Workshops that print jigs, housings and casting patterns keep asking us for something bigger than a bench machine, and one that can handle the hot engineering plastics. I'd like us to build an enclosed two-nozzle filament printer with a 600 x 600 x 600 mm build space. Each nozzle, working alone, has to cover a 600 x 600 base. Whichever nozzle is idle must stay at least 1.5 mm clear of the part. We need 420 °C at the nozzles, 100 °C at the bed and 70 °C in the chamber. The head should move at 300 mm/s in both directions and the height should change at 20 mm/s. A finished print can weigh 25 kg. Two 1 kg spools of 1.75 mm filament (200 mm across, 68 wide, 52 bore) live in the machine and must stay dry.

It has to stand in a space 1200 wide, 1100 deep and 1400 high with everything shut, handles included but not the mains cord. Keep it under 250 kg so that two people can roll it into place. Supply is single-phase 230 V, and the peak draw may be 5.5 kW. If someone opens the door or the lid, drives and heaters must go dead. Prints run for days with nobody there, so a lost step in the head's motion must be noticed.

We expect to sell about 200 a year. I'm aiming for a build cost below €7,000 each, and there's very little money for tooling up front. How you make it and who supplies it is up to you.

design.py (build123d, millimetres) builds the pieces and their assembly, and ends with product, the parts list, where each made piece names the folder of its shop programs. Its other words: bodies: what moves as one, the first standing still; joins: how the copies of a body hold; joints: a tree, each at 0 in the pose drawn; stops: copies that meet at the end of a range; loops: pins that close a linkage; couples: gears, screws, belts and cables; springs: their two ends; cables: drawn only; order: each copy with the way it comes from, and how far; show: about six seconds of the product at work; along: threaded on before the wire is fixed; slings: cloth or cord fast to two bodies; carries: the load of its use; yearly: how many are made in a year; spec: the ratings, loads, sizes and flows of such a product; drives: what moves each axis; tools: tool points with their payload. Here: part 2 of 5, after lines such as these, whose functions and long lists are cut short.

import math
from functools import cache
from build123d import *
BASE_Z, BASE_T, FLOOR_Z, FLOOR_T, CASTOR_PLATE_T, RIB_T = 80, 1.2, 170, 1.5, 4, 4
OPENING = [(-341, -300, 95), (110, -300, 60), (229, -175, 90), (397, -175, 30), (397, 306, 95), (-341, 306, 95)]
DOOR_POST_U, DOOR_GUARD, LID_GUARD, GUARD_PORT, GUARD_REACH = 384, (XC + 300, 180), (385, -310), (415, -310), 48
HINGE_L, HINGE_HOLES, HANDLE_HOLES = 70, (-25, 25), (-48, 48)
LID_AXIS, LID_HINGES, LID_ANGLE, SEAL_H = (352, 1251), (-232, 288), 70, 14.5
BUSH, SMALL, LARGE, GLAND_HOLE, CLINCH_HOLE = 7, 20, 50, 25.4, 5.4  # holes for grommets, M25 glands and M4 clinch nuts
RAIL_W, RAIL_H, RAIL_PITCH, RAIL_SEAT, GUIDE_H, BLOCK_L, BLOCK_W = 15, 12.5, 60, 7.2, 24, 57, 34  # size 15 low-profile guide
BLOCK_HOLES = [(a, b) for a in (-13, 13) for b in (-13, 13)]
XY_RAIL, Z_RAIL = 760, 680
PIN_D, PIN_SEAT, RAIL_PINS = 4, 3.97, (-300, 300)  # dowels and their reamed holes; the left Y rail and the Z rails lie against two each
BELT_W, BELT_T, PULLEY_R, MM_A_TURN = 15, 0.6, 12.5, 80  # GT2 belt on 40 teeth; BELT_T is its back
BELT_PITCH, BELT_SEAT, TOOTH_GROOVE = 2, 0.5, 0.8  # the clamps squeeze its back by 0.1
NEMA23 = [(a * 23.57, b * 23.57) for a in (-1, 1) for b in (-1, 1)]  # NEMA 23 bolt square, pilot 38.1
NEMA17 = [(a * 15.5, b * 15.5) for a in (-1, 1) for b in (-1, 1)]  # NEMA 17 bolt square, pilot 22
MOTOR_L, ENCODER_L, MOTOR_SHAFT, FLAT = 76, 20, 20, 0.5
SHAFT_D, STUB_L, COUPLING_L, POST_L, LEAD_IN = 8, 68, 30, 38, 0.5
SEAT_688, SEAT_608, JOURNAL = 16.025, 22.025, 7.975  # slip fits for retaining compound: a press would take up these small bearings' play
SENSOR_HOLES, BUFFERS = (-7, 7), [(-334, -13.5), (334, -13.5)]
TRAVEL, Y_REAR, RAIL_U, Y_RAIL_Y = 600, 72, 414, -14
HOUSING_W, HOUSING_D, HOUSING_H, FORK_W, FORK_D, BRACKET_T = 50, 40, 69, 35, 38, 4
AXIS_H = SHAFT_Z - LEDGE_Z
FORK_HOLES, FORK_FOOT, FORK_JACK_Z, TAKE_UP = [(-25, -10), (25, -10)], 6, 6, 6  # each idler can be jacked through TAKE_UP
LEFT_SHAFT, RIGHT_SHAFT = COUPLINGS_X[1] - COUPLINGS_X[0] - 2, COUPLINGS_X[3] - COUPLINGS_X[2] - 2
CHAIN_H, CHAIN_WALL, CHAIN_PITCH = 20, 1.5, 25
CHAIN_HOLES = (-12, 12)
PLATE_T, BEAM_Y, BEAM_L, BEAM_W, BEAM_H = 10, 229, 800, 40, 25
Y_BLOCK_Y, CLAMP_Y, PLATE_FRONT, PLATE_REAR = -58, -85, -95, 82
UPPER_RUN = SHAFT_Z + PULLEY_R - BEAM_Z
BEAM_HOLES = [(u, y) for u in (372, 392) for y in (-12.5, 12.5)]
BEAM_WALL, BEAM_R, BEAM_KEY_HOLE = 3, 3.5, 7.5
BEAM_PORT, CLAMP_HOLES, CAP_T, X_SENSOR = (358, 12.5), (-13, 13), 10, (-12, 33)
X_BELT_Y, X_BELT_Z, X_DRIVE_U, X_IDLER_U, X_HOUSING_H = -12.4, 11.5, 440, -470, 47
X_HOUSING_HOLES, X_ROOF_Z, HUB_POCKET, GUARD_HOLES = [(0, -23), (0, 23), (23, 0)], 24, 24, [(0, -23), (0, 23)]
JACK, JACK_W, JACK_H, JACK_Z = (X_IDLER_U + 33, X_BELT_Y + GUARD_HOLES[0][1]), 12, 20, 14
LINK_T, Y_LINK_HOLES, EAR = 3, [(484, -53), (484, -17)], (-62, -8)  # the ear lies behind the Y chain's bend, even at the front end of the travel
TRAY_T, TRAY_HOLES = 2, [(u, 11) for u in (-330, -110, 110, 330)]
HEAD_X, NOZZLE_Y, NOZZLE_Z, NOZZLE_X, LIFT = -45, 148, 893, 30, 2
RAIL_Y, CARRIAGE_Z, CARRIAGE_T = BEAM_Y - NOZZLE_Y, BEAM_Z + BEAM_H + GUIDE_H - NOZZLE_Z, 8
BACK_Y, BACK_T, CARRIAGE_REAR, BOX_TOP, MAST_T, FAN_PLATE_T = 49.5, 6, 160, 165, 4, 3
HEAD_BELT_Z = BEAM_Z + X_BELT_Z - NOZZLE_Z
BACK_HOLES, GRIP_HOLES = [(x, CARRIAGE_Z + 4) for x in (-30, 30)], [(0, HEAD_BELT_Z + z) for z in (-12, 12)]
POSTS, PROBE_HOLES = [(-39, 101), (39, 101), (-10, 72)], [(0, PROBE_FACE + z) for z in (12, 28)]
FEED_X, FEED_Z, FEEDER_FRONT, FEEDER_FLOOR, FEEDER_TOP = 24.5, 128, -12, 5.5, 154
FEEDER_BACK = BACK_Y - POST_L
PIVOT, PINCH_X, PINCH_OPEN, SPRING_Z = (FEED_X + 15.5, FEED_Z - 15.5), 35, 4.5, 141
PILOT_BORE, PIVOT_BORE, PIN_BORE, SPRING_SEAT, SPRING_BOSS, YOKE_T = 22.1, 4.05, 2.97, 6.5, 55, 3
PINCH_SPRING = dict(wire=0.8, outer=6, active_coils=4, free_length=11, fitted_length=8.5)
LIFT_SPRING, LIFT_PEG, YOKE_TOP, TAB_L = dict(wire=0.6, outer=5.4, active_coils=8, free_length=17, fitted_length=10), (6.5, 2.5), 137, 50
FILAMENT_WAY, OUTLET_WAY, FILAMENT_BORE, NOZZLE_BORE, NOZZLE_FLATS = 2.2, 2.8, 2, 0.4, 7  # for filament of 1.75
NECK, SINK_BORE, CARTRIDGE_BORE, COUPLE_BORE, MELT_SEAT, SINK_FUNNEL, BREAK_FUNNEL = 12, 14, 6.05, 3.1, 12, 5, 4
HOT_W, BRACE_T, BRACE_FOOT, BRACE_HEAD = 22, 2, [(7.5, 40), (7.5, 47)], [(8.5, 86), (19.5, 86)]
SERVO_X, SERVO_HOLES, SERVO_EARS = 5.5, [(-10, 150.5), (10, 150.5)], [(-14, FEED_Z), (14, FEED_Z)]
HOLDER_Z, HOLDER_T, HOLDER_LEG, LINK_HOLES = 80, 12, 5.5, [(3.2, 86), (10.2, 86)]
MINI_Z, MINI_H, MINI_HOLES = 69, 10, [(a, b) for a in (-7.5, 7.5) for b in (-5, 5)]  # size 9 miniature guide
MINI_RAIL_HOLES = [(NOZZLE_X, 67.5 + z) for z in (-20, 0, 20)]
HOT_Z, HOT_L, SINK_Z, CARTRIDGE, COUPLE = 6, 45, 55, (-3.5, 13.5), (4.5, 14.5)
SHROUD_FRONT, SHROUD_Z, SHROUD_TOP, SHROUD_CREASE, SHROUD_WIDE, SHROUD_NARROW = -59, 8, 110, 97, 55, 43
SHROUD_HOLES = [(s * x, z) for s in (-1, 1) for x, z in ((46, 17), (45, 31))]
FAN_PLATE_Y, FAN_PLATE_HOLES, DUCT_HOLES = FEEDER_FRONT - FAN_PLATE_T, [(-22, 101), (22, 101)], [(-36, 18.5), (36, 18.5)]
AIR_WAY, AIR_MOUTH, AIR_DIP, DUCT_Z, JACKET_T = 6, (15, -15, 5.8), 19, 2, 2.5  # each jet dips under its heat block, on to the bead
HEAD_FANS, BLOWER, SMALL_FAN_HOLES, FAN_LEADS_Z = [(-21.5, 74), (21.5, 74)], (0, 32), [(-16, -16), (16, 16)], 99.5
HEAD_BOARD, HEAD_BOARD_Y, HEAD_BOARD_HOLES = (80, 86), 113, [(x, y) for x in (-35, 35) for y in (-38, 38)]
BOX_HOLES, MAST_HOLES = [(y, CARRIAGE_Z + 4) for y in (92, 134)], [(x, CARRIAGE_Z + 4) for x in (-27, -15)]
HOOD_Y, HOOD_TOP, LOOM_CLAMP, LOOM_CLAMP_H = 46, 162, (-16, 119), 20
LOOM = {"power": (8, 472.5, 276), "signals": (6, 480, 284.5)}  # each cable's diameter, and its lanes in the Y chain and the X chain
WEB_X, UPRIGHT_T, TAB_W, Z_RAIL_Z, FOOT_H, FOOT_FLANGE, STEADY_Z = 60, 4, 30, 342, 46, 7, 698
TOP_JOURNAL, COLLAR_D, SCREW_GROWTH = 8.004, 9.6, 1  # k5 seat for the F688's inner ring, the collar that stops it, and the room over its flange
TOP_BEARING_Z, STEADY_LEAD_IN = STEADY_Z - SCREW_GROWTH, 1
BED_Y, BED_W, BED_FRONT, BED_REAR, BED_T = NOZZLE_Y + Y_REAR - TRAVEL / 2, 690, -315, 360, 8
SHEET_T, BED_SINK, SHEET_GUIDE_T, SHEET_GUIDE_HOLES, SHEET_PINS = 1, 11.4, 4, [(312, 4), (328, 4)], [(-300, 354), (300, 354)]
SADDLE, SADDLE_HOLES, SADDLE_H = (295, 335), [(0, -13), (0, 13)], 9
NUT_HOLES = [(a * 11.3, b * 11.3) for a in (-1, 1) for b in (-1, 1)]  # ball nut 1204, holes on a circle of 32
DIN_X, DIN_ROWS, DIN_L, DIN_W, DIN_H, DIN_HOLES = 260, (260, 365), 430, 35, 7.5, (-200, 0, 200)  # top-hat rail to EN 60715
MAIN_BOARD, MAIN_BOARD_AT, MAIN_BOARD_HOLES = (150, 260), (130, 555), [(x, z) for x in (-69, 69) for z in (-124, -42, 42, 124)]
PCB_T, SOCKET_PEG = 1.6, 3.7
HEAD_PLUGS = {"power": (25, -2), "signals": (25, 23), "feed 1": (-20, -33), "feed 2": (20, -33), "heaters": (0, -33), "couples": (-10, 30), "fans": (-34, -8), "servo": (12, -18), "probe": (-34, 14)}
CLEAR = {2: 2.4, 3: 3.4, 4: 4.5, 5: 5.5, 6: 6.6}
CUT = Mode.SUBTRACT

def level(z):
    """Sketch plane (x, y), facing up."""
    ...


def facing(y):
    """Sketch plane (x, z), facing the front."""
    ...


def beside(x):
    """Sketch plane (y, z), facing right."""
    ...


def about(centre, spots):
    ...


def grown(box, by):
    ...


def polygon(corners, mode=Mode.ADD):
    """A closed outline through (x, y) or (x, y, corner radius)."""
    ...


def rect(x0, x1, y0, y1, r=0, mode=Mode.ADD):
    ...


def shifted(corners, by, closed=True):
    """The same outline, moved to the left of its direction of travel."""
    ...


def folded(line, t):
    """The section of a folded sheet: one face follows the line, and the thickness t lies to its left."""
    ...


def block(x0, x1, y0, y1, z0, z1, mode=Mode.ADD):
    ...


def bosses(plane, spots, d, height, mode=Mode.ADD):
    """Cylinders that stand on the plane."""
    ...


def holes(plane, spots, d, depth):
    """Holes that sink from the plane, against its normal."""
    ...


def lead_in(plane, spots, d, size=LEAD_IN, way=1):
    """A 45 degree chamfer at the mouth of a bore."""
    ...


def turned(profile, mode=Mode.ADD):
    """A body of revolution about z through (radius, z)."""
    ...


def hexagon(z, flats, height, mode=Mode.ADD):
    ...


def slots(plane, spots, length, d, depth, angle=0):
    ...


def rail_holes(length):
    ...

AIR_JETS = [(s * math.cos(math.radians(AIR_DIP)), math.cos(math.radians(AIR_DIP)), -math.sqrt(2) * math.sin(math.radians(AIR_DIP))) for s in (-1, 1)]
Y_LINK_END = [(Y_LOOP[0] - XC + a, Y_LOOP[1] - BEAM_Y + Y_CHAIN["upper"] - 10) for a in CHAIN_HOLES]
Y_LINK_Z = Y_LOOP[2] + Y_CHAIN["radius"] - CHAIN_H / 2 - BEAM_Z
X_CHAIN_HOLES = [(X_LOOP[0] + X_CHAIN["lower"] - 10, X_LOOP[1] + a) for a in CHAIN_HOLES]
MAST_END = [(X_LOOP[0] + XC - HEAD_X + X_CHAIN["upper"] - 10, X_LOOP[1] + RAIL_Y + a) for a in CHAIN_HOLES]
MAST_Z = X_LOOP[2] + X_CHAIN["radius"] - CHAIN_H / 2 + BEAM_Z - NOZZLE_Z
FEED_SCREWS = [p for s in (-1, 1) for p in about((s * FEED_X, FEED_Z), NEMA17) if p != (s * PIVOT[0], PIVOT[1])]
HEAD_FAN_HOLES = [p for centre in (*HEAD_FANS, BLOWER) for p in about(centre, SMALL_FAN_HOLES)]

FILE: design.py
@cache
def make_idler_fork():  # its jack screw bears on the rail's end; the screws in its feet then lock it
    w, top = FORK_W / 2, AXIS_H + 10
    half = [(w + 12.5, 0), (w + 12.5, FORK_FOOT), (w, FORK_FOOT), (w, top), (10, top), (10, AXIS_H - 21)]
    with BuildPart() as p:
        with BuildSketch(facing(FORK_D / 2)):
            polygon(half + [(-x, z) for x, z in half[::-1]])
        extrude(amount=FORK_D)
        holes(beside(w), [(0, AXIS_H)], CLEAR[5], w)
        holes(beside(-w), [(0, AXIS_H)], 5, -w)
        slots(level(FORK_FOOT), FORK_HOLES, TAKE_UP, CLEAR[5], FORK_FOOT, 90)
        holes(facing(-FORK_D / 2), [(0, FORK_JACK_Z)], 5, FORK_D)
        holes(facing(-FORK_D / 2), [(0, FORK_JACK_Z)], 6, FORK_D - 14)
    return p.part


def shaft(d, length, flats):
    """A shaft along z, with flats for set screws on its +x side."""
    r = d / 2
    with BuildPart() as p:
        turned([(0, 0), (r - LEAD_IN, 0), (r, LEAD_IN), (r, length - LEAD_IN), (r - LEAD_IN, length), (0, length)])
        for z0, z1 in flats:
            block(SHAFT_D / 2 - FLAT, r, -r, r, z0, z1, CUT)
    return p.part


@cache
def make_stub_shaft():
    return shaft(JOURNAL, STUB_L, [(22, 43), (STUB_L - 13, STUB_L)])


@cache
def make_left_cross_shaft():
    return shaft(SHAFT_D, LEFT_SHAFT, [(0, 13), (LEFT_SHAFT - 13, LEFT_SHAFT)])


@cache
def make_right_cross_shaft():  # its outer end is round: the coupling's set screw locks it at the angle that squares the beam
    return shaft(SHAFT_D, RIGHT_SHAFT, [(0, 13)])


# ================================================================ beam
@cache
def make_beam():  # steel, like its rail and the cabinet: it neither bows nor outgrows the Y rails in the heat
    w = BEAM_W / 2
    with BuildPart() as p:
        with BuildSketch(beside(-BEAM_L / 2)):
            rect(-w, w, 0, BEAM_H, BEAM_R)
            rect(*grown((-w, w, 0, BEAM_H), -BEAM_WALL), BEAM_R - BEAM_WALL, CUT)  # the belt returns through the hollow
        extrude(amount=BEAM_L)
        holes(level(BEAM_H), [(u, 0) for u in rail_holes(XY_RAIL)] + BUFFERS, 4, BEAM_WALL)
        for d, depth in ((CLEAR[4], BEAM_H), (BEAM_KEY_HOLE, BEAM_WALL)):  # the screws drop through the roof, and clamp the floor alone
            holes(level(BEAM_H), [(s * u, y) for s in (-1, 1) for u, y in BEAM_HOLES], d, depth)
        holes(level(BEAM_H), [(s * BEAM_PORT[0], BEAM_PORT[1]) for s in (-1, 1)], BUSH, BEAM_WALL)
        holes(facing(w), TRAY_HOLES, 3, -BEAM_WALL)
    return p.part


def end_plate(side, outline):
    """Sits on a Y block and carries one end of the beam; the Y belt's lower run passes through its groove."""
    rail, top = side * RAIL_U, level(0)
    with BuildPart() as p:
        with BuildSketch(top):
            polygon([(side * u, y, r) for u, y, r in outline])
        extrude(amount=-PLATE_T)
        block(rail - 8.5, rail + 8.5, PLATE_FRONT, PLATE_REAR, -PLATE_T, -3, CUT)
        holes(top, about((rail, Y_BLOCK_Y), BLOCK_HOLES), CLEAR[4], PLATE_T)
        holes(top, [(side * u, y) for u, y in BEAM_HOLES] + [(rail + a, CLAMP_Y) for a in CLAMP_HOLES], 4, PLATE_T)
        if side > 0:
            holes(top, [(X_DRIVE_U, X_BELT_Y)], SEAT_688, PLATE_T)
            lead_in(top, [(X_DRIVE_U, X_BELT_Y)], SEAT_688)
            holes(top, about((X_DRIVE_U, X_BELT_Y), X_HOUSING_HOLES), CLEAR[4], PLATE_T)
            holes(top, Y_LINK_HOLES, 5, PLATE_T)
        else:
            slots(top, [(X_IDLER_U, X_BELT_Y)], TAKE_UP, CLEAR[5], PLATE_T)
            holes(top, [JACK], CLEAR[5], PLATE_T)
            holes(top, about((X_IDLER_U, X_BELT_Y), GUARD_HOLES), 4, PLATE_T)
    return p.part


@cache
def make_left_end_plate():
    return end_plate(-1, [(394, PLATE_FRONT, 3), (470, PLATE_FRONT, 5), (470, -58, 8), (490, -42, 8), (490, 20, 8), (480, 30, 8), (480, PLATE_REAR, 5),
                          (384, PLATE_REAR, 3), (384, 22, 6), (362, 22, 3), (362, -22, 3), (394, -22, 6)])


@cache
def make_right_end_plate():
    return end_plate(1, [(388, PLATE_FRONT, 3), (464, PLATE_FRONT, 5), (464, EAR[0], 6), (508, EAR[0], 5), (508, EAR[1], 5), (470, EAR[1], 6), (470, 20, 6), (440, 40, 8),
                         (440, PLATE_REAR, 5), (384, PLATE_REAR, 3), (384, 22, 6), (362, 22, 3), (362, -22, 3), (388, -22, 6)])


@cache
def make_belt_clamp():
    with BuildPart() as p:
        with BuildSketch():
            polygon([(-18, -10, 2), (18, -10, 2), (18, 7, 2), (8, 7, 4.5), (8, 18, 1), (-8, 18, 1), (-8, 7, 4.5), (-18, 7, 2)])
        extrude(amount=UPPER_RUN)
        for y in range(-8, 17, BELT_PITCH):
            block(-8.5, 8.5, y - 0.6, y + 0.6, UPPER_RUN - TOOTH_GROOVE, UPPER_RUN, CUT)  # six teeth of each end of the belt lie in these
        holes(level(UPPER_RUN), [(a, 0) for a in CLAMP_HOLES], CLEAR[4], UPPER_RUN)
    return p.part


@cache
def make_clamp_cap():  # also carries an X limit sensor, level with the flat side of a feed motor
    with BuildPart() as p:
        with BuildSketch():
            rect(-25, 18, -10, 42, 3)
        extrude(amount=CAP_T)
        block(-BELT_W / 2 - 0.5, BELT_W / 2 + 0.5, -10, 42, 0, BELT_SEAT, CUT)
        holes(level(CAP_T), [(a, 0) for a in CLAMP_HOLES], CLEAR[4], CAP_T)
        holes(level(CAP_T), [(X_SENSOR[0] + a, X_SENSOR[1]) for a in SENSOR_HOLES], 3, CAP_T)
    return p.part


@cache
def make_x_housing():  # its roof reaches over the Y belt, and shows the Y sensor a flat face
    with BuildPart() as p:
        with BuildSketch(level(X_ROOF_Z)):
            rect(-36, 28.5, -28.5, 28.5, 4)
        extrude(amount=X_HOUSING_H - X_ROOF_Z)
        with BuildSketch():
            polygon([(-16, -28.5), (28.5, -28.5, 4), (28.5, 28.5, 4), (-16, 28.5), (-16, 17), (17, 17, 17), (17, -17, 17), (-16, -17)])
        extrude(amount=X_ROOF_Z)
        holes(level(X_ROOF_Z), [(0, 0)], HUB_POCKET, -4)
        holes(level(X_HOUSING_H), [(0, 0)], SEAT_688, X_HOUSING_H - X_ROOF_Z)
        lead_in(level(X_HOUSING_H), [(0, 0)], SEAT_688)
        holes(level(X_HOUSING_H), NEMA23, 4, 15)
        holes(level(0), X_HOUSING_HOLES, 4, -13)
    return p.part


@cache
def make_post():
    with BuildPart() as p:
        turned([(2.25, 0), (4.2, 0), (4.5, 0.3), (4.5, POST_L - 0.3), (4.2, POST_L), (2.25, POST_L)])
    return p.part


@cache
def make_idler_guard():  # the jack screw swings it about its rear screw, which tightens the belt
    with BuildPart() as p:
        with BuildSketch():
            polygon([(-21, -29, 18), (20, -29, 3), (20, 29, 3), (-21, 29, 18)])
        extrude(amount=27)
        with BuildSketch():
            polygon([(-16.5, -16.5, 16.5), (25, -16.5), (25, 16.5), (-16.5, 16.5, 16.5)])
        extrude(amount=X_BELT_Z + 10, mode=CUT)
        holes(level(27), [(0, 0)], CLEAR[5], 6)
        slots(level(27), GUARD_HOLES[:1], 2 * TAKE_UP, 5.5, 27)
        holes(level(27), GUARD_HOLES[1:], CLEAR[4], 27)
    return p.part


@cache
def make_jack_block():  # holds the X belt's jack screw
    with BuildPart() as p:
        with BuildSketch():
            Rectangle(JACK_W, JACK_W)
        extrude(amount=JACK_H)
        holes(level(0), [(0, 0)], 5, -9)
        holes(beside(JACK_W / 2), [(0, JACK_Z)], 4, JACK_W)
    return p.part


@cache
def make_chain_tray():
    y0 = BEAM_W / 2
    with BuildPart() as p:
        with BuildSketch(beside(-BEAM_L / 2)):
            folded([(y0 + 46, BEAM_H + 12), (y0 + 46, BEAM_H), (y0, BEAM_H), (y0, 2)], TRAY_T)
        extrude(amount=BEAM_L - 30)
        holes(facing(y0), TRAY_HOLES, CLEAR[3], TRAY_T)
        holes(level(BEAM_H), X_CHAIN_HOLES, CLEAR[3], TRAY_T)
    return p.part


@cache
def make_chain_bracket():  # takes the Y chain's moving end
    middle = Y_LINK_END[0][1]
    with BuildPart() as p:
        with BuildSketch(facing(EAR[1])):
            folded([(472, 0), (519, 0), (519, Y_LINK_Z), (472, Y_LINK_Z)], LINK_T)
        extrude(amount=EAR[1] - EAR[0])
        with BuildSketch(beside(470)):
            for edge, neck in zip(EAR, (middle - 8, middle + 8)):
                polygon([(edge, 16), (neck, Y_LINK_Z - 16), (neck, Y_LINK_Z), (edge, Y_LINK_Z)])
        extrude(amount=50, mode=CUT)
        holes(level(LINK_T), Y_LINK_HOLES, CLEAR[5], LINK_T)
        holes(level(Y_LINK_Z), Y_LINK_END, 3, LINK_T)
    return p.part


# ================================================================ head
@cache
def make_carriage():
    top = level(CARRIAGE_Z + CARRIAGE_T)
    with BuildPart() as p:
        with BuildSketch(top):
            rect(-43, 43, BACK_Y + BACK_T, CARRIAGE_REAR, 2)
            rect(-25, 25, 106, 146, 8, CUT)
        extrude(amount=-CARRIAGE_T)
        holes(top, about((0, RAIL_Y), BLOCK_HOLES), CLEAR[4], CARRIAGE_T)
        holes(top, about((0, HEAD_BOARD_Y), HEAD_BOARD_HOLES), 3, CARRIAGE_T)
        holes(facing(BACK_Y + BACK_T), BACK_HOLES, 4, 13)
        holes(facing(CARRIAGE_REAR), MAST_HOLES, 4, -11)
        for s in (-1, 1):
            holes(beside(s * 43), BOX_HOLES, 3, s * 8)
    return p.part


@cache
def make_back_plate():
    face, top = facing(BACK_Y), CARRIAGE_Z + CARRIAGE_T
    with BuildPart() as p:
        with BuildSketch(face):
            polygon([(-10, 9, 3), (10, 9, 3), (10, 38, 6), (45, 38, 4), (45, top, 2), (-45, top, 2), (-45, 54, 4), (-10, 54, 6)])
        extrude(amount=-BACK_T)
        holes(face, BACK_HOLES, CLEAR[4], BACK_T)
        holes(face, GRIP_HOLES, CLEAR[3], BACK_T)
        holes(face, POSTS, 4, BACK_T)
        holes(face, PROBE_HOLES + MINI_RAIL_HOLES + about((-NOZZLE_X, MINI_Z), MINI_HOLES), 3, BACK_T)
    return p.part


@cache
def make_belt_grip():  # clamps both ends of the X belt to the back plate
    y0 = BACK_Y + BACK_T
    with BuildPart() as p:
        with BuildSketch(facing(y0)):
            rect(-17, 17, HEAD_BELT_Z - 16, HEAD_BELT_Z + 16, 2)
        extrude(amount=-4.5)
        block(-17, 17, y0, y0 + BELT_SEAT, HEAD_BELT_Z - 8, HEAD_BELT_Z + 8, CUT)
        for x in [s * a for s in (-1, 1) for a in range(3, 14, BELT_PITCH)]:
            block(x - 0.6, x + 0.6, y0, y0 + BELT_SEAT + TOOTH_GROOVE, HEAD_BELT_Z - 16, HEAD_BELT_Z + 16, CUT)  # for six teeth of each end
        holes(facing(y0), GRIP_HOLES, 3, 4.5)
    return p.part


@cache
def make_feeder_body():
    floor, r = facing(FEEDER_FLOOR), 2.3
    edge = [(45, 97, 2), (45, 128, 4), (SPRING_BOSS, 134, 3), (SPRING_BOSS, FEEDER_TOP, 2)]
    roof = [(26.5, 147, r), (26.5, 135, 1), (33.5, 135, 1), (33.5, 147, r), (44, 147, r), (44, 134.5), (60, 134.5), (60, 160)]
    finger = [(-16, 97, 4), (-16, 66, 3), (14, 66, 3), (14, HOLDER_Z - LIFT, 1), (-4.3, HOLDER_Z - LIFT, 3.2), (-4.3, 97, 4)]  # the lowered hot end sits on its ledge
    with BuildPart() as p:
        with BuildSketch(facing(FEEDER_BACK)) as outline:
            polygon(edge + [(-x, z, c) for x, z, c in edge[::-1]] + finger)
        extrude(amount=FEEDER_BACK - FEEDER_FLOOR)
        with BuildSketch(floor):  # the roof with its filament inlets and spring seats, and the two outlet guides
            polygon(roof + [(-c[0], *c[1:]) for c in roof[::-1]])
            for s in (-1, 1):
                polygon([(s * 18, 90), (s * 33.5, 90), (s * 33.5, 121, 1), (s * 26.5, 121, 1), (s * 26.5, 106, r), (s * 18, 106, 1)])
            add(outline.sketch_local, mode=Mode.INTERSECT)
        extrude(amount=FEEDER_FLOOR - FEEDER_FRONT)
        holes(facing(FEEDER_BACK), [(s * FEED_X, FEED_Z) for s in (-1, 1)], PILOT_BORE, -2.5)
        holes(floor, [(s * FEED_X, FEED_Z) for s in (-1, 1)], 6, 6)
        holes(floor, FEED_SCREWS + [(s * PIVOT[0], PIVOT[1]) for s in (-1, 1)], CLEAR[3], 6)
        holes(floor, FEED_SCREWS, 6, 3)
        holes(floor, POSTS, CLEAR[4], 6)
        holes(floor, [(SERVO_X, FEED_Z)], PIN_SEAT, 6)
        holes(facing(FEEDER_FRONT), FAN_PLATE_HOLES + SERVO_HOLES, 3, 8)
        holes(level(FEEDER_TOP), [(s * NOZZLE_X, 0) for s in (-1, 1)], FILAMENT_WAY, FEEDER_TOP - FEED_Z)
        holes(level(FEED_Z), [(s * NOZZLE_X, 0) for s in (-1, 1)], OUTLET_WAY, FEED_Z - 97)
        holes(level(FEEDER_TOP), [(s * NOZZLE_X, 0) for s in (-1, 1)], 6, 6)  # push fittings M6
        holes(level(FEEDER_TOP), [LIFT_PEG], 3, 7)
        for s in (-1, 1):
            holes(beside(s * SPRING_BOSS), [(0, SPRING_Z)], 8, s * (SPRING_BOSS - 44))
    return p.part


@cache
def make_feed_wheel():  # z = 0 is the filament's plane; the groove is knurled
    with BuildPart() as p:
        turned([(2.5, -4), (5.2, -4), (5.5, -3.7), (5.5, -1.2), (4.7, -1.2), (4.7, 1.2), (5.5, 1.2), (5.5, 8.2), (5.2, 8.5), (2.5, 8.5)])
        holes(beside(5.5), [(0, 5)], 3, 4)
    return p.part


@cache
def make_pinch_lever():  # origin on its pivot; 19 N on the tab that hangs beside the hot end open it
    bx, bz, sz = PINCH_X - PIVOT[0], FEED_Z - PIVOT[1], SPRING_Z - PIVOT[1]
    with BuildPart() as p:
        with BuildSketch(facing(5.3)):
            polygon([(-4.2, -4.2, 3.5), (3, -5.5, 4), (9, -17, 6), (9, -TAB_L, 2), (13.5, -TAB_L, 2), (13.5, -16, 8), (4.2, 2, 6), (4.2, bz + 2, 5), (1.4, bz + 7, 5), (1.4, sz + 4.5, 1), (-5.5, sz + 4.5, 1),
                     (-5.5, bz + 6, 3.5), (bx - 4.3, bz + 3, 3), (bx - 4.3, bz - 3, 3), (-4.2, bz - 7, 3.5)])
        extrude(amount=10.6)
        with BuildSketch(beside(1)):
            rect(-2.3, 2.3, bz - 6, bz + 6, 1.6)  # fork for the bearing
        extrude(amount=-13, mode=CUT)
        holes(facing(5.3), [(0, 0)], PIVOT_BORE, -10.6)
        holes(facing(5.3), [(bx, bz)], PIN_BORE, -10.6)  # reamed tight for the dowel
        holes(beside(1.4), [(0, sz)], SPRING_SEAT, 2.9)
    return p.part


def coil(spring):
    with BuildPart() as p:
        with BuildSketch():
            Circle(spring["outer"] / 2)
            Circle(spring["outer"] / 2 - spring["wire"], mode=CUT)
        extrude(amount=spring["fitted_length"])
    return p.part


@cache
def make_pinch_spring():
    return coil(PINCH_SPRING)


@cache
def make_lift_spring():  # with the hot end's weight, it holds the lowered nozzle on its ledge with 9 N
    return coil(LIFT_SPRING)


def holder(reach, tongue):
    """Grips a heat sink by its neck; its leg is screwed on at y = reach."""
    top = HOLDER_Z + HOLDER_T
    with BuildPart() as p:
        with BuildSketch(level(HOLDER_Z)):
            polygon([(-11, -10, 4), (11, -10, 4), (11, reach), (-11, reach)] + ([(-11, 11, 4.5), (-31, 11, 1), (-31, 4), (-11, 4, 4.5)] if tongue else []))
        extrude(amount=HOLDER_T)
        block(-11, 11, reach - HOLDER_LEG, reach, MINI_Z - 10, HOLDER_Z)
        holes(level(top), [(0, 0)], NECK, HOLDER_T)  # reamed
        holes(facing(-10), [(0, top - 6)], 4, 5)
        holes(facing(reach), about((0, MINI_Z), MINI_HOLES), CLEAR[3], -HOLDER_LEG)
        outer = 1 if tongue else -1
        holes(beside(outer * HOT_W / 2), BRACE_HEAD, 3, outer * 6)
        if tongue:
            holes(facing(4), [(x - NOZZLE_X, z) for x, z in LINK_HOLES], 3, 7)
    return p.part


@cache
def make_fixed_holder():
    return holder(BACK_Y, False)


@cache
def make_lift_holder():
    return holder(BACK_Y - MINI_H, True)


@cache
def make_lift_yoke():  # the eccentric lifts it by the slot's upper face, and lets go of it on the ledge
    with BuildPart() as p:
        with BuildSketch(facing(4)):
            polygon([(-1, HOLDER_Z + 1, 2), (14.4, HOLDER_Z + 1, 2), (14.4, FEED_Z - 14, 5), (16.5, FEED_Z - 10, 5), (16.5, YOKE_TOP, 5),
                     (-3.5, YOKE_TOP, 5), (-3.5, FEED_Z - 10, 5), (-1, FEED_Z - 14, 5)])
            rect(LIFT_PEG[0] - 1.4, LIFT_PEG[0] + 1.4, YOKE_TOP - 1, YOKE_TOP + 3, 0.5)  # tang for the spring
        extrude(amount=YOKE_T)
        slots(facing(4), [(SERVO_X + LIFT / 2, FEED_Z)], LIFT + 1, 10.2, -YOKE_T)
        holes(facing(4), LINK_HOLES, CLEAR[3], -YOKE_T)
    return p.part


@cache
def make_eccentric():  # a set screw bites into the servo's spline; the far end runs on a pin, which takes the feeding force
    with BuildPart() as p:
        bosses(level(0), [(LIFT, 0)], 10, 8.5)
        holes(level(0), [(0, 0)], PIVOT_BORE, -8.5)
        holes(beside(LIFT + 5), [(0, 2.5)], 3, LIFT + 5)
    return p.part


@cache
def make_heat_sink():
    grooves = [(r, z) for k in range(5) for r, z in ((11, 61 + 3.5 * k), (6, 61 + 3.5 * k), (6, 63 + 3.5 * k), (11, 63 + 3.5 * k))]
    top, neck, way = HOLDER_Z + HOLDER_T, NECK / 2 - 0.02, FILAMENT_WAY / 2
    with BuildPart() as p:
        turned([(3, SINK_Z), (11, SINK_Z), *grooves, (11, HOLDER_Z), (neck, HOLDER_Z), (neck, top - LEAD_IN), (neck - LEAD_IN, top),
                (SINK_FUNNEL / 2, top), (way, top - 0.6 * (SINK_FUNNEL / 2 - way)), (way, SINK_Z + SINK_BORE), (3, SINK_Z + SINK_BORE)])
        holes(facing(-11), [(0, SINK_Z + 3)], 3, 9)
    return p.part


@cache
def make_heat_break():  # its nose seals on the floor of its hole; the hexagon stays clear of the block
    face, bore, top = HOT_Z + HOT_L, FILAMENT_BORE / 2, SINK_Z + SINK_BORE - 0.8
    with BuildPart() as p:
        turned([(bore, face - MELT_SEAT), (2.3, face - MELT_SEAT), (2.3, face - 8.7), (3, face - 8), (3, face - 1.5), (2.3, face - 1.5), (2.3, face + 2.5), (1.5, face + 2.5),
                (1.5, SINK_Z + 1), (2.98, SINK_Z + 1), (2.98, top), (BREAK_FUNNEL / 2, top), (bore, top - 0.6 * (BREAK_FUNNEL / 2 - bore))])
        with BuildSketch(level(face + 0.5)):
            RegularPolygon(NOZZLE_FLATS / 2, 6, major_radius=False)
            Circle(bore, mode=CUT)
        extrude(amount=2)
    return p.part


@cache
def make_heat_block():
    top, w = level(HOT_Z + HOT_L), HOT_W / 2
    with BuildPart() as p:
        with BuildSketch(level(HOT_Z)):
            rect(-w, w, -6, 19, 2)
        extrude(amount=HOT_L)
        holes(top, [(0, 0)], FILAMENT_BORE, HOT_L)
        holes(top, [(0, 0)], 6, MELT_SEAT)  # M6 for the heat break
        holes(level(HOT_Z), [(0, 0)], 6, -MELT_SEAT)  # M6 for the nozzle
        holes(top, [CARTRIDGE], CARTRIDGE_BORE, HOT_L)
        holes(top, [COUPLE], COUPLE_BORE, 20)
        for s, (x, y), z in ((-1, CARTRIDGE, 34), (1, COUPLE, 42)):
            holes(beside(s * w), [(y, z)], 3, s * w - x)
            holes(beside(s * w), BRACE_FOOT, 3, s * 6)
    return p.part


@cache
def make_hot_end_brace():  # keeps knocks and the spanner's torque off the heat break's neck
    (y, low), (_, high) = BRACE_FOOT[0], BRACE_HEAD[0]
    with BuildPart() as p:
        with BuildSketch(beside(-BRACE_T / 2)):
            polygon([(y - 4, low - 4, 2), (y + 4, low - 4, 2), (y + 4, high - 16, 8), (24, high - 5, 3), (24, high + 5, 3), (y - 4, high + 5, 3)])
        extrude(amount=BRACE_T)
        holes(beside(BRACE_T / 2), BRACE_FOOT + BRACE_HEAD, CLEAR[3], BRACE_T)
    return p.part


@cache
def make_nozzle():  # M6; its nose seals on the floor of its hole
    seat = HOT_Z + MELT_SEAT
    with BuildPart() as p:
        turned([(NOZZLE_BORE / 2, 0), (0.6, 0), (2.6, 2), (2.6, HOT_Z - 0.5), (2.3, HOT_Z - 0.5), (2.3, HOT_Z + 1.5), (3, HOT_Z + 1.5), (3, HOT_Z + 8), (2.3, HOT_Z + 8.7),
                (2.3, seat), (FILAMENT_BORE / 2, seat), (FILAMENT_BORE / 2, 2), (NOZZLE_BORE / 2, 1.52)])
        with BuildSketch(level(2)):
            RegularPolygon(NOZZLE_FLATS / 2, 6, major_radius=False)
            Circle(FILAMENT_BORE / 2, mode=CUT)
        extrude(amount=HOT_Z - 2.5)
    return p.part


@cache
def make_fan_plate():  # also shields the shroud from the heat blocks
    face = facing(FAN_PLATE_Y)
    with BuildPart() as p:
        with BuildSketch(face):
            polygon([(-51, 12, 2), (51, 12, 2), (41.5, 95, 3), (27, 106, 3), (-27, 106, 3), (-41.5, 95, 3)])
        extrude(amount=-FAN_PLATE_T)
        for spots, d in ((HEAD_FANS, 35), ([(0, FAN_LEADS_Z)], BUSH), (FAN_PLATE_HOLES + SHROUD_HOLES, CLEAR[3]), (HEAD_FAN_HOLES + DUCT_HOLES, 3)):
            holes(face, spots, d, FAN_PLATE_T)
    return p.part


@cache
def make_shroud():
    wall, rear = 2, FEEDER_FRONT - 0.3
    with BuildPart() as p:
        for inset, mode in ((0, Mode.ADD), (wall, CUT)):
            low = SHROUD_Z - inset
            with BuildSketch(beside(-SHROUD_WIDE - 1), mode=Mode.PRIVATE) as flank:
                polygon([(SHROUD_FRONT + inset, low), (rear + inset, low), (rear + inset, SHROUD_TOP - 0.75 * inset), (SHROUD_FRONT + inset, SHROUD_CREASE - 0.75 * inset, 6 - inset)])
            sections = []
            for z, half in ((low, SHROUD_WIDE), (SHROUD_TOP + 2, SHROUD_NARROW)):
                with BuildSketch(level(z), mode=Mode.PRIVATE) as rim:
                    polygon([(inset - half, SHROUD_FRONT + inset, 5 - inset), (half - inset, SHROUD_FRONT + inset, 5 - inset), (half - inset, 0), (inset - half, 0)])
                sections.append(rim.sketch.face())
            add(loft(sections, mode=Mode.PRIVATE) & extrude(flank.sketch, amount=2 * SHROUD_WIDE + 2, mode=Mode.PRIVATE), mode=mode)
        bosses(facing(FAN_PLATE_Y), SHROUD_HOLES, 7, FAN_PLATE_Y - SHROUD_FRONT - 1)
        holes(facing(FAN_PLATE_Y), SHROUD_HOLES, 2.3, -10)
        with BuildSketch(level(SHROUD_CREASE - 6)) as notch:  # round the servo, running out in a slit
            polygon([(-19, 0), (-17, -30, 12), (-1, -44), (-1, SHROUD_FRONT - 1), (1, SHROUD_FRONT - 1), (1, -44), (17, -30, 12), (19, 0)])
        extrude(notch.sketch, amount=25, mode=CUT)
        slots(facing(SHROUD_FRONT - 1), [(s * (7 + 6.8 * k), SHROUD_Z + 15) for s in (-1, 1) for k in range(6)], 8, 3, wall + 1.5, 90)
    return p.part


@cache
def make_air_duct():  # leads the blower's air to both nozzles
    (x, y, z), top = AIR_MOUTH, 11.8
    half = [(41, -27, 3), (41, -10, 1), (x + 17, -10, 1), (x + 6, y - 6, 3.2), (x - 5, -10, 1)]
    with BuildPart() as p:
        with BuildSketch(level(DUCT_Z)):
            polygon(half + [(-u, v, r) for u, v, r in half[::-1]])
        extrude(amount=top - DUCT_Z)
        with BuildSketch(level(top)):
            rect(-13, 13, -24, -15.5, 3.2)
        extrude(amount=DUCT_Z + 1.5 - top, mode=CUT)
        for s, (u, w), jet in zip((-1, 1), DUCT_HOLES, AIR_JETS):
            block(u - 4, u + 4, FAN_PLATE_Y - 3, FAN_PLATE_Y, top, w + 4.5)
            holes(Plane((s * x, y, z), z_dir=jet).offset(2), [(0, 0)], AIR_WAY, 8.5)
        holes(facing(FAN_PLATE_Y), DUCT_HOLES, CLEAR[3], -3)
    return p.part


@cache
def make_servo_holder():
    with BuildPart() as p:
        with BuildSketch(facing(FEEDER_FRONT)):
            polygon([(-18, FEED_Z - 12, 6), (18, FEED_Z - 12, 6), (18, FEED_Z + 12, 20), (15, FEEDER_TOP + 1, 4), (-15, FEEDER_TOP + 1, 4), (-18, FEED_Z + 12, 20)])
        extrude(amount=10)
        fillet(p.faces().sort_by(Axis.Y)[0].edges(), 1.5)
        block(-11.7, 11.7, -30, 0, FEED_Z - 6.2, FEED_Z + 6.2, CUT)
        holes(facing(FEEDER_FRONT), SERVO_HOLES, CLEAR[3], -10)
        holes(facing(FEEDER_FRONT - 10), SERVO_HOLES, 6, 4)
        holes(facing(FEEDER_FRONT), SERVO_EARS, 1.7, -7)
    return p.part

@cache
def make_board_box():
    low, seat = CARRIAGE_Z + 0.5, CARRIAGE_Z + CARRIAGE_T
    with BuildPart() as p:
        with BuildSketch(level(low)):
            rect(-45.5, 45.5, 66, CARRIAGE_REAR - 0.3, 3)
        extrude(amount=BOX_TOP - low)
        fillet(p.faces().sort_by(Axis.Z)[-1].edges(), 1.5)
        with BuildSketch(level(150)):
            rect(-33, 33, HOOD_Y, 70, 3)
        extrude(amount=HOOD_TOP - 150)
        block(-43, 43, 60, 170, low, seat, CUT)
        block(-43, 43, 68, CARRIAGE_REAR - 2.3, low, BOX_TOP - 2, CUT)
        block(-31, 31, HOOD_Y, 70, seat, HOOD_TOP - 2, CUT)  # plugs and leads of the feeders and hot ends lie under the hood
        (x, front), (_, rear) = HEAD_PLUGS["power"], HEAD_PLUGS["signals"]
        slots(level(BOX_TOP), [(x, HEAD_BOARD_Y + (front + rear) / 2)], rear - front + 12, 14, 2, 90)  # the loom's two plugs
        holes(beside(45.5), BOX_HOLES, CLEAR[3], 91)
    return p.part


@cache
def make_chain_mast():  # takes the X chain's moving end
    with BuildPart() as p:
        with BuildSketch(beside(-41)):
            folded([(CARRIAGE_REAR + MAST_T, CARRIAGE_Z - 4), (CARRIAGE_REAR + MAST_T, MAST_Z), (103, MAST_Z)], MAST_T)
        extrude(amount=32)
        holes(facing(CARRIAGE_REAR), MAST_HOLES, CLEAR[4], MAST_T)
        holes(level(MAST_Z), MAST_END, 3, MAST_T)
        holes(level(MAST_Z), [LOOM_CLAMP], 4, MAST_T)
    return p.part


def board(size, spots, pegs=()):
    with BuildPart() as p:
        with BuildSketch():
            RectangleRounded(*size, 3)
        extrude(amount=PCB_T)
        holes(level(PCB_T), spots, 3.2, PCB_T)
        if pegs:
            holes(level(PCB_T), pegs, 3, PCB_T)
    return p.part


@cache
def make_head_board():  # the sockets at its front edge have a peg each
    return board(HEAD_BOARD, HEAD_BOARD_HOLES, about((0, -SOCKET_PEG), [HEAD_PLUGS[name] for name in ("feed 1", "heaters", "feed 2")]))


@cache
def make_main_board():
    return board(MAIN_BOARD, MAIN_BOARD_HOLES)


# ================================================================ standard parts
HEADS = {2: (3.8, 1.5), 3: (5.5, 2.5), 4: (7, 3), 5: (8.5, 4), 6: (10, 5), 8: (13, 6)}  # cap head and its key
PITCH = {3: 0.5, 4: 0.7, 5: 0.8, 6: 1, 8: 1.25, 12: 1.75}


@cache
def make_screw(standard, d, length):
    r, tip = d / 2, [(0, -length), (0.38 * d, -length), (d / 2, 0.12 * d - length)]
    with BuildPart() as p:
        if standard == "ISO4762":
            turned(tip + [(r, 0), (HEADS[d][0] / 2, 0), (HEADS[d][0] / 2, 0.9 * d), (0.45 * HEADS[d][0], d), (0, d)])
            hexagon(d, HEADS[d][1], -0.55 * d, CUT)
        elif standard == "ISO7380":
            turned(tip + [(r, 0), (0.95 * d, 0), (0.95 * d, 0.08 * d), (0.86 * d, 0.22 * d), (0.39 * d, 0.55 * d), (0, 0.55 * d)])
            hexagon(0.55 * d, 0.6 * d, -0.35 * d, CUT)
        elif standard == "ISO10642":
            turned(tip + [(r, -0.62 * d), (1.12 * d, 0), (0, 0)])
            hexagon(0, 0.6 * d, -0.4 * d, CUT)
        elif standard == "ISO4026":
            turned(tip + [(r, 0), (0, 0)])
            hexagon(0, d / 2, -0.39 * length, CUT)
        else:
            turned([(0, -length), (0.1 * d, -length), (r, 0.8 * d - length), (r, 0), (0.95 * d, 0), (0.95 * d, 0.48 * d), (0.62 * d, 0.83 * d), (0, 0.83 * d)])
            block(-0.4 * d, 0.4 * d, -0.08 * d, 0.08 * d, 0.45 * d, d, CUT)
            block(-0.08 * d, 0.08 * d, -0.4 * d, 0.4 * d, 0.45 * d, d, CUT)
    return p.part


@cache
def make_nut(d, flats, height, collar=0):
    with BuildPart() as p:
        hexagon(0, flats, height)
        if collar:
            bosses(level(height), [(0, 0)], flats - 0.5, collar)
        holes(level(0), [(0, 0)], d, -height - collar)
    return p.part


@cache
def make_ring(bore, outside, width, z=0):
    with BuildPart() as p:
        turned([(bore / 2, z), (outside / 2, z), (outside / 2, z + width), (bore / 2, z + width)])
    return p.part


@cache
def make_turned(*profile):
    with BuildPart() as p:
        turned(list(profile))
    return p.part


def make_dowel(d, length):
    return make_turned((0, 0), (0.4 * d, 0), (d / 2, 0.1 * d), (d / 2, length - 0.1 * d), (0.4 * d, length), (0, length))


def make_clinch_nut():
    return make_turned((2, -0.9), (2.7, -0.9), (2.7, 0), (3.95, 0), (3.95, 2), (2, 2))


def make_flanged_ring():  # F688: 8 x 16 x 5, the flange from z = 0 to 1
    return make_turned((5.3, -4), (8, -4), (8, 0), (9, 0), (9, 1), (5.3, 1))


def make_grommet(hole, groove):  # its membrane, which closes round the cables, is left open
    r, h = hole / 2, groove / 2
    return make_turned((r - 2, -h - 2.5), (r, -h - 2.5), (r + 1, -h), (r, -h), (r, h), (r + 3, h), (r + 3, h + 2), (r - 2, h + 2))


@cache
def make_shoulder_screw(d, shoulder, thread, length, head, height):
    with BuildPart() as p:
        turned([(0, -length), (thread / 2, -length), (thread / 2, 0), (d / 2, 0), (d / 2, shoulder), (head / 2, shoulder), (head / 2, shoulder + height), (0, shoulder + height)])
        hexagon(shoulder + height, d / 2, -2, CUT)
    return p.part


# ================================================================ bought units
@cache
def make_rail(length):
    w = RAIL_W / 2
    flank = [(w, 0), (w, 4), (w - 1.5, 5.5), (w - 1.5, 7.5), (w, 9), (w, RAIL_H - 1.5), (w - 1.5, RAIL_H)]
    with BuildPart() as p:
        with BuildSketch(beside(-length / 2)):
            polygon(flank + [(-y, z) for y, z in flank[::-1]])
        extrude(amount=length)
        holes(level(RAIL_H), [(a, 0) for a in rail_holes(length)], CLEAR[4], RAIL_H)
        holes(level(RAIL_H), [(a, 0) for a in rail_holes(length)], 7.5, RAIL_H - RAIL_SEAT)
    return p.part


@cache
def make_guide_block():
    with BuildPart() as p:
        for length, inset in ((BLOCK_L - 8, 0), (BLOCK_L, 0.6)):  # the body, and its end seals
            with BuildSketch(beside(-length / 2)):
                rect(inset - BLOCK_W / 2, BLOCK_W / 2 - inset, 4.5, GUIDE_H - inset, 1)
                rect(-RAIL_W / 2 - 0.05, RAIL_W / 2 + 0.05, 0, RAIL_H + 0.05, mode=CUT)
            extrude(amount=length)
        holes(level(GUIDE_H), BLOCK_HOLES, 4, 6)
    return p.part


@cache
def make_mini_rail():
    with BuildPart() as p:
        block(-27.5, 27.5, -4.5, 4.5, 0, 6.5)
        holes(level(6.5), [(a, 0) for a in (-20, 0, 20)], CLEAR[3], 6.5)
        holes(level(6.5), [(a, 0) for a in (-20, 0, 20)], 6, 3.5)
    return p.part


@cache
def make_mini_block():
    with BuildPart() as p:
        block(-14.5, 14.5, -10, 10, 2, MINI_H)
        block(-15, 15, -4.55, 4.55, 0, 6.55, CUT)
        holes(level(MINI_H), [(b, a) for a, b in MINI_HOLES], 3, 3)
    return p.part


@cache
def make_encoder_motor(through):
    """57 mm stepper; its face is z = 0, its encoder and plug are at the rear."""
    w, n = 28.5, 19
    waist = [(n, -w), (n, -n, 4), (w, -n), (w, n), (n, n, 4), (n, w), (-n, w), (-n, n, 4), (-w, n), (-w, -n), (-n, -n, 4), (-n, -w)]
    with BuildPart() as p:
        with BuildSketch():
            RectangleRounded(2 * w, 2 * w, 4)
        extrude(amount=-5)
        with BuildSketch(level(-5)):
            polygon(waist)
        extrude(amount=5 - MOTOR_L)
        with BuildSketch(level(-MOTOR_L)):
            polygon(shifted(waist, 0.6))
        extrude(amount=-ENCODER_L)
        block(-9, 9, w - 1, w + 6, -MOTOR_L - 16, -MOTOR_L - 3)
        bosses(level(0), [(0, 0)], 38.1, 1.6)
        holes(level(0), NEMA23, 5, 5)
        holes(level(1.6), [(0, 0)], 8.1, MOTOR_L + ENCODER_L + 1.6 if through else MOTOR_L)
    return p.part


@cache
def make_motor_shaft(d, inside, rear=False):
    with BuildPart() as p:
        turned([(0, -inside), (d / 2, -inside), (d / 2, MOTOR_SHAFT - 0.4), (d / 2 - 0.4, MOTOR_SHAFT), (0, MOTOR_SHAFT)])
        block(d / 2 - FLAT, d, -d, d, 5, MOTOR_SHAFT, CUT)
        if rear:
            block(d / 2 - FLAT, d, -d, d, -inside, 15 - inside, CUT)
    return p.part


@cache
def make_stepper(length):
    """42 mm stepper; its face is z = 0, its plug is on +y."""
    with BuildPart() as p:
        with BuildSketch():
            Rectangle(42, 42)
            chamfer(vertices(), 4)
        extrude(amount=-length)
        block(-8, 8, 21, 27, -length, 10 - length)
        bosses(level(0), [(0, 0)], 22, 2)
        holes(level(0), NEMA17, 3, 4.5)
        holes(level(2), [(0, 0)], 5.1, 31)
    return p.part


@cache
def make_coupling(outside, lower):
    with BuildPart() as p:
        r, h = outside / 2, COUPLING_L / 2
        turned([(lower / 2, -h), (r - 0.5, -h), (r, 0.5 - h), (r, -3), (r - 1.5, -3), (r - 1.5, 3), (r, 3), (r, h - 0.5), (r - 0.5, h), (4, h), (4, -1), (lower / 2, -1.01)])
        holes(beside(r), [(0, -h / 2), (0, h / 2)], 4, r)
    return p.part


@cache
def make_toothed_wheel(bore, hub):
    with BuildPart() as p:
        with BuildSketch(level(-8)):
            Circle(PULLEY_R)
            with PolarLocations(PULLEY_R - 0.1, 40):
                Circle(0.6, mode=CUT)
        extrude(amount=16)
        bosses(level(8), [(0, 0)], 30, 1)
        bosses(level(-8), [(0, 0)], 30, -1)
        if hub:
            bosses(level(9), [(0, 0)], 20, 7)
            holes(beside(10), [(0, 12.5)], 4, 10)
        holes(level(16), [(0, 0)], bore, 25)
    return p.part


@cache
def make_belt(span):
    with BuildPart() as p:
        with BuildSketch(level(-BELT_W / 2)):
            SlotCenterToCenter(span, 2 * (PULLEY_R + BELT_T))
            SlotCenterToCenter(span, 2 * PULLEY_R, mode=CUT)
        extrude(amount=BELT_W)
    return p.part


@cache
def make_cable_chain(width, radius, lower, upper):
    """Origin in the middle of its bend; both runs point along +x."""
    h, w = CHAIN_H / 2, width / 2
    links = [(x, -radius, 0) for x in range(CHAIN_PITCH // 2, lower - 28, CHAIN_PITCH)] + [(x, radius, 180) for x in range(CHAIN_PITCH // 2, upper - 56, CHAIN_PITCH)]
    count = round(math.pi * radius / CHAIN_PITCH)
    links += [(-radius * math.sin(a), -radius * math.cos(a), -math.degrees(a)) for a in ((k + 0.5) * math.pi / count for k in range(count))]
    places = [Location((x, 0, z), (0, -turn, 0)) for x, z, turn in links]
    with BuildPart() as p:
        for inset, mode in ((0, Mode.ADD), (CHAIN_WALL, CUT)):
            out, inner = radius + h - inset, radius - h + inset
            with BuildSketch(facing(w - inset)):
                polygon([(lower, -inner), (-inner, -inner, inner), (-inner, inner, inner), (upper, inner), (upper, out), (-out, out, out), (-out, -out, out), (lower, -out)])
            extrude(amount=width - 2 * inset, mode=mode)
        with Locations(*places):
            with Locations((0, 0, h)):
                Box(8, width - 6, 6, mode=CUT)  # between the cross bars
            with Locations((0, 0, -h)):
                Box(1.5, width - 3.2, 6, mode=CUT)  # between the lids
            Cylinder(2, width, rotation=(90, 0, 0), mode=CUT)  # the links' pivots
        block(upper - 50, upper, -w, w - CHAIN_WALL, radius - h + 4, radius + h, CUT)  # the moving end is open to one side
        for x, z, seat in ((lower, -radius, -radius - h), (upper, radius, radius - h)):
            block(x - 20, x, CHAIN_WALL - w, w - CHAIN_WALL, z, z + h, CUT)  # open end brackets
            holes(level(seat), [(x - 10, a) for a in CHAIN_HOLES], CLEAR[3], -CHAIN_WALL)
    return p.part


@cache
def make_limit_sensor():  # those for X look sideways, at the head; no lens is drawn
    with BuildPart() as p:
        with BuildSketch():
            RectangleRounded(22, 14, 1.5)
        extrude(amount=12)
        holes(level(12), [(a, 0) for a in SENSOR_HOLES], 3.2, 12)
        holes(level(12), [(a, 0) for a in SENSOR_HOLES], 5.8, 2)
    return p.part


@cache
def make_ball_screw():
    with BuildPart() as p:
        r, top, collar, shoulder = JOURNAL / 2, TOP_JOURNAL / 2, COLLAR_D / 2, TOP_BEARING_Z - 1
        turned([(0, 20), (3.5, 20), (r, 20.5), (r, FOOT_H), (6, FOOT_H), (6, STEADY_Z - 3), (collar, STEADY_Z - 3), (collar, shoulder), (top, shoulder),
                (top, STEADY_Z + 4.5), (3.5, STEADY_Z + 5), (0, STEADY_Z + 5)])
        block(4 - FLAT, 5, -4, 4, 20, 34, CUT)
    return p.part


@cache
def make_ball_nut():
    with BuildPart() as p:
        with BuildSketch():
            Circle(21)
            Rectangle(30, 50, mode=Mode.INTERSECT)
        extrude(amount=-10)
        bosses(level(0), [(0, 0)], 22, 25)
        holes(level(25), [(0, 0)], 12.1, 35)
        holes(level(0), NUT_HOLES, CLEAR[4], 10)
    return p.part


@cache
def make_slab(x, y, thickness, r=5, bores=(), d=0):
    with BuildPart() as p:
        with BuildSketch():
            RectangleRounded(x, y, r)
        extrude(amount=thickness)
        if bores:
            holes(level(thickness), bores, d, thickness)
    return p.part


@cache
def make_mat():
    with BuildPart() as p:
        with BuildSketch():
            rect(0.5 - BED_W / 2, BED_W / 2 - 0.5, BED_FRONT, BED_REAR, 8)
        extrude(amount=1)
        holes(level(1), SHEET_PINS, PIN_D + 2, 1)
    return p.part


@cache
def make_lid_seal():
    with BuildPart() as p:
        with BuildSketch():
            polygon(shifted(OPENING, -15))
            polygon(shifted(OPENING, -4), CUT)
        extrude(amount=-SEAL_H)
        chamfer(p.faces().sort_by(Axis.Z)[0].edges(), 3)
    return p.part


@cache
def make_gasket(gap, leaf, wall):
    """Round an opening, from the inner face of its door to the wall, which squeezes it by 2."""
    with BuildPart() as p:
        with BuildSketch(facing(leaf)):
            rect(*grown(gap, 20), 45)
            rect(*grown(gap, 6), 31, CUT)
        extrude(amount=leaf - wall + math.copysign(2, leaf - wall))
    return p.part


@cache
def make_jacket():  # round three sides of a heat block; the brace lies on the fourth
    w = HOT_W / 2
    with BuildPart() as p:
        with BuildSketch():
            rect(-w - JACKET_T, w + 5, -6 - JACKET_T, 19 + JACKET_T, 2 + JACKET_T)
            rect(-w, w + 5, -6, 19, 2, CUT)
            rect(w - 1, w + 5, -10, 23, mode=CUT)
        extrude(amount=HOT_L / 2 - 1, both=True)
    return p.part


@cache
def make_hinge_leaf(kind):
    """The axis is x; the fixed leaves have the outer knuckles and the pin."""
    sections = {"lid fixed": [(-2, 0), (-2, -27), (1, -27), (1, 0)], "lid moving": [(0, 0), (-27, -1), (-27, -6), (-4, -6), (-4, -3)],
                "door fixed": [(0, 0), (-5, 0), (-5, -16), (-23, -16), (-23, -20), (0, -20)], "door moving": [(0, 1), (44, 1), (44, -4), (0, -4)]}
    fixed, half = "fixed" in kind, HINGE_L / 2
    with BuildPart() as p:
        with BuildSketch(beside(-half)):
            polygon(sections[kind])
            Circle(4)
        extrude(amount=HINGE_L)
        for x0, x1 in ([(-17.7, 17.7)] if fixed else [(-half, -17.5), (17.5, half)]):
            holes(beside(x1), [(0, 0)], 15, x1 - x0)
        if fixed:
            bosses(beside(-18), [(0, 0)], 4, 36)
        else:
            holes(beside(half), [(0, 0)], 4.1, HINGE_L)
        if kind == "lid fixed":
            holes(facing(-2), [(a, -21) for a in HINGE_HOLES], CLEAR[4], 3)
        else:
            y, z, d = {"lid moving": (-20, -6, 4), "door fixed": (-15, -20, CLEAR[4]), "door moving": (36, -4, 4)}[kind]
            holes(level(z), [(a, y) for a in HINGE_HOLES], d, -6)
    return p.part


@cache
def make_handle():
    with BuildPart() as p:
        with BuildSketch(facing(7)):
            polygon([(-55, 0), (-41, 0), (-41, 16, 5), (41, 16, 5), (41, 0), (55, 0), (55, 22, 12), (-55, 22, 12)])
        extrude(amount=14)
        holes(level(0), [(a, 0) for a in HANDLE_HOLES], 4, -9)
    return p.part


@cache
def make_strut_eye():  # its bore lies along x, its neck along +z
    with BuildPart() as p:
        bosses(beside(-2.5), [(0, 0)], 13, 5)
        block(-2.5, 2.5, -4.5, 4.5, 0, 16)
        bosses(level(16), [(0, 0)], 10, 12)
        holes(beside(2.5), [(0, 0)], 6.1, 5)
    return p.part


@cache
def make_castor():
    with BuildPart() as p:
        turned([(0, 0), (24, 0), (24, 8), (9, 12), (9, 30), (22, 30), (22, 42), (36, 46), (36, BASE_Z), (6, BASE_Z), (6, BASE_Z + 18), (0, BASE_Z + 18)])
        bosses(facing(12), [(-48, 27)], 48, 24)
        with BuildSketch(facing(16)):
            polygon([(-56, 22, 6), (-42, 20, 6), (-20, 50), (-20, 72), (-50, 66, 8)])
        extrude(amount=32)
    return p.part


@cache
def make_fan(size, depth, spots, d):
    with BuildPart() as p:
        with BuildSketch():
            RectangleRounded(size, size, 3)
        extrude(amount=depth)
        with BuildSketch():
            Circle(0.46 * size)
            Circle(0.22 * size, mode=CUT)
            with PolarLocations(0.33 * size, 7):
                Rectangle(0.34 * size, 0.04 * size, rotation=25, mode=CUT)
        extrude(amount=depth, mode=CUT)
        holes(level(depth), spots, d, depth)
    return p.part


@cache
def make_blower():
    with BuildPart() as p:
        with BuildSketch():
            RectangleRounded(40, 40, 3)
        extrude(amount=10)
        holes(level(10), [(0, 0)], 26, 9)
        block(-12, 12, -20, -8, 1, 9, CUT)
        holes(level(10), SMALL_FAN_HOLES, CLEAR[3], 10)
    return p.part


@cache
def make_servo():
    with BuildPart() as p:
        with BuildSketch(facing(-4.5)):
            rect(-11.5, 11.5, FEED_Z - 6, FEED_Z + 6, 1.5)
        extrude(amount=27.5)
        block(-16.5, 16.5, FEEDER_FRONT, FEEDER_FRONT + 2, FEED_Z - 6, FEED_Z + 6)
        holes(facing(FEEDER_FRONT), SERVO_EARS, 2.3, 2)
        holes(facing(-4.5), [(SERVO_X, FEED_Z)], 4.1, -6)
    return p.part


@cache
def make_case(x, y, z, through=(), tapped=(), d=3, window=None):
    """A boxed unit on z = 0, with its screw holes, and a window or lens in its face."""
    with BuildPart() as p:
        with BuildSketch():
            RectangleRounded(x, y, min(x, y) / 12)
        extrude(amount=z)
        if through:
            holes(level(z), through, CLEAR[d], z)
        if tapped:
            holes(level(0), tapped, d, -8)
        if window:
            block(-window[0] / 2, window[0] / 2, -window[1] / 2, window[1] / 2, z - 1, z, CUT)
    return p.part


@cache
def make_guard_switch():
    """Its screws lie on y = 0; it senses its magnet at the far end, from either face."""
    with BuildPart() as p:
        with BuildSketch():
            rect(-13, 13, -7, GUARD_REACH + 7, 2)
        extrude(amount=12)
        holes(level(0), [(a, 0) for a in SENSOR_HOLES], 3, -8)
    return p.part


@cache
def make_runout_sensor():
    """The filament passes along z; its tube is pushed into the base."""
    with BuildPart() as p:
        add(make_case(34, 24, 20, (), ((-12, 0), (12, 0))))
        holes(level(20), [(0, 0)], FILAMENT_WAY, 20)
        holes(level(0), [(0, 0)], 6, -10)
    return p.part


@cache
def make_loom_clamp():
    (x, y), z = LOOM_CLAMP, MAST_Z + CHAIN_H / 2
    with BuildPart() as p:
        with BuildSketch(beside(x - 6)):
            rect(y - 5, y + 24, MAST_Z, MAST_Z + LOOM_CLAMP_H, 2)
        extrude(amount=12)
        for d, _, lane in LOOM.values():
            holes(beside(x + 6), [(lane - NOZZLE_Y, z)], d, 12)
        holes(level(MAST_Z + LOOM_CLAMP_H), [LOOM_CLAMP], CLEAR[4], LOOM_CLAMP_H)
    return p.part


@cache
def make_data_socket(width, height):
    with BuildPart() as p:
        turned([(0, -35), (11, -35), (11, 0), (14, 0), (14, 3), (13, 4), (0, 4)])
        block(-width / 2, width / 2, -height / 2, height / 2, -8, 4, CUT)
    return p.part


@cache
def make_saddle():
    with BuildPart() as p:
        with BuildSketch():
            RectangleRounded(12, 36, 3)
        extrude(amount=SADDLE_H)
        block(-6, 6, -8, 8, 0, 6.8, CUT)
        holes(level(SADDLE_H), SADDLE_HOLES, CLEAR[4], SADDLE_H)
    return p.part


@cache
def make_din_rail():
    with BuildPart() as p:
        with BuildSketch(beside(-DIN_L / 2)):
            half = [(13.5, 0), (13.5, DIN_H - 1), (DIN_W / 2, DIN_H - 1), (DIN_W / 2, DIN_H), (12.5, DIN_H), (12.5, 1)]
            polygon(half + [(-y, z) for y, z in half[::-1]])
        extrude(amount=DIN_L)
        holes(level(1), [(a, 0) for a in DIN_HOLES], CLEAR[4], 1)
    return p.part
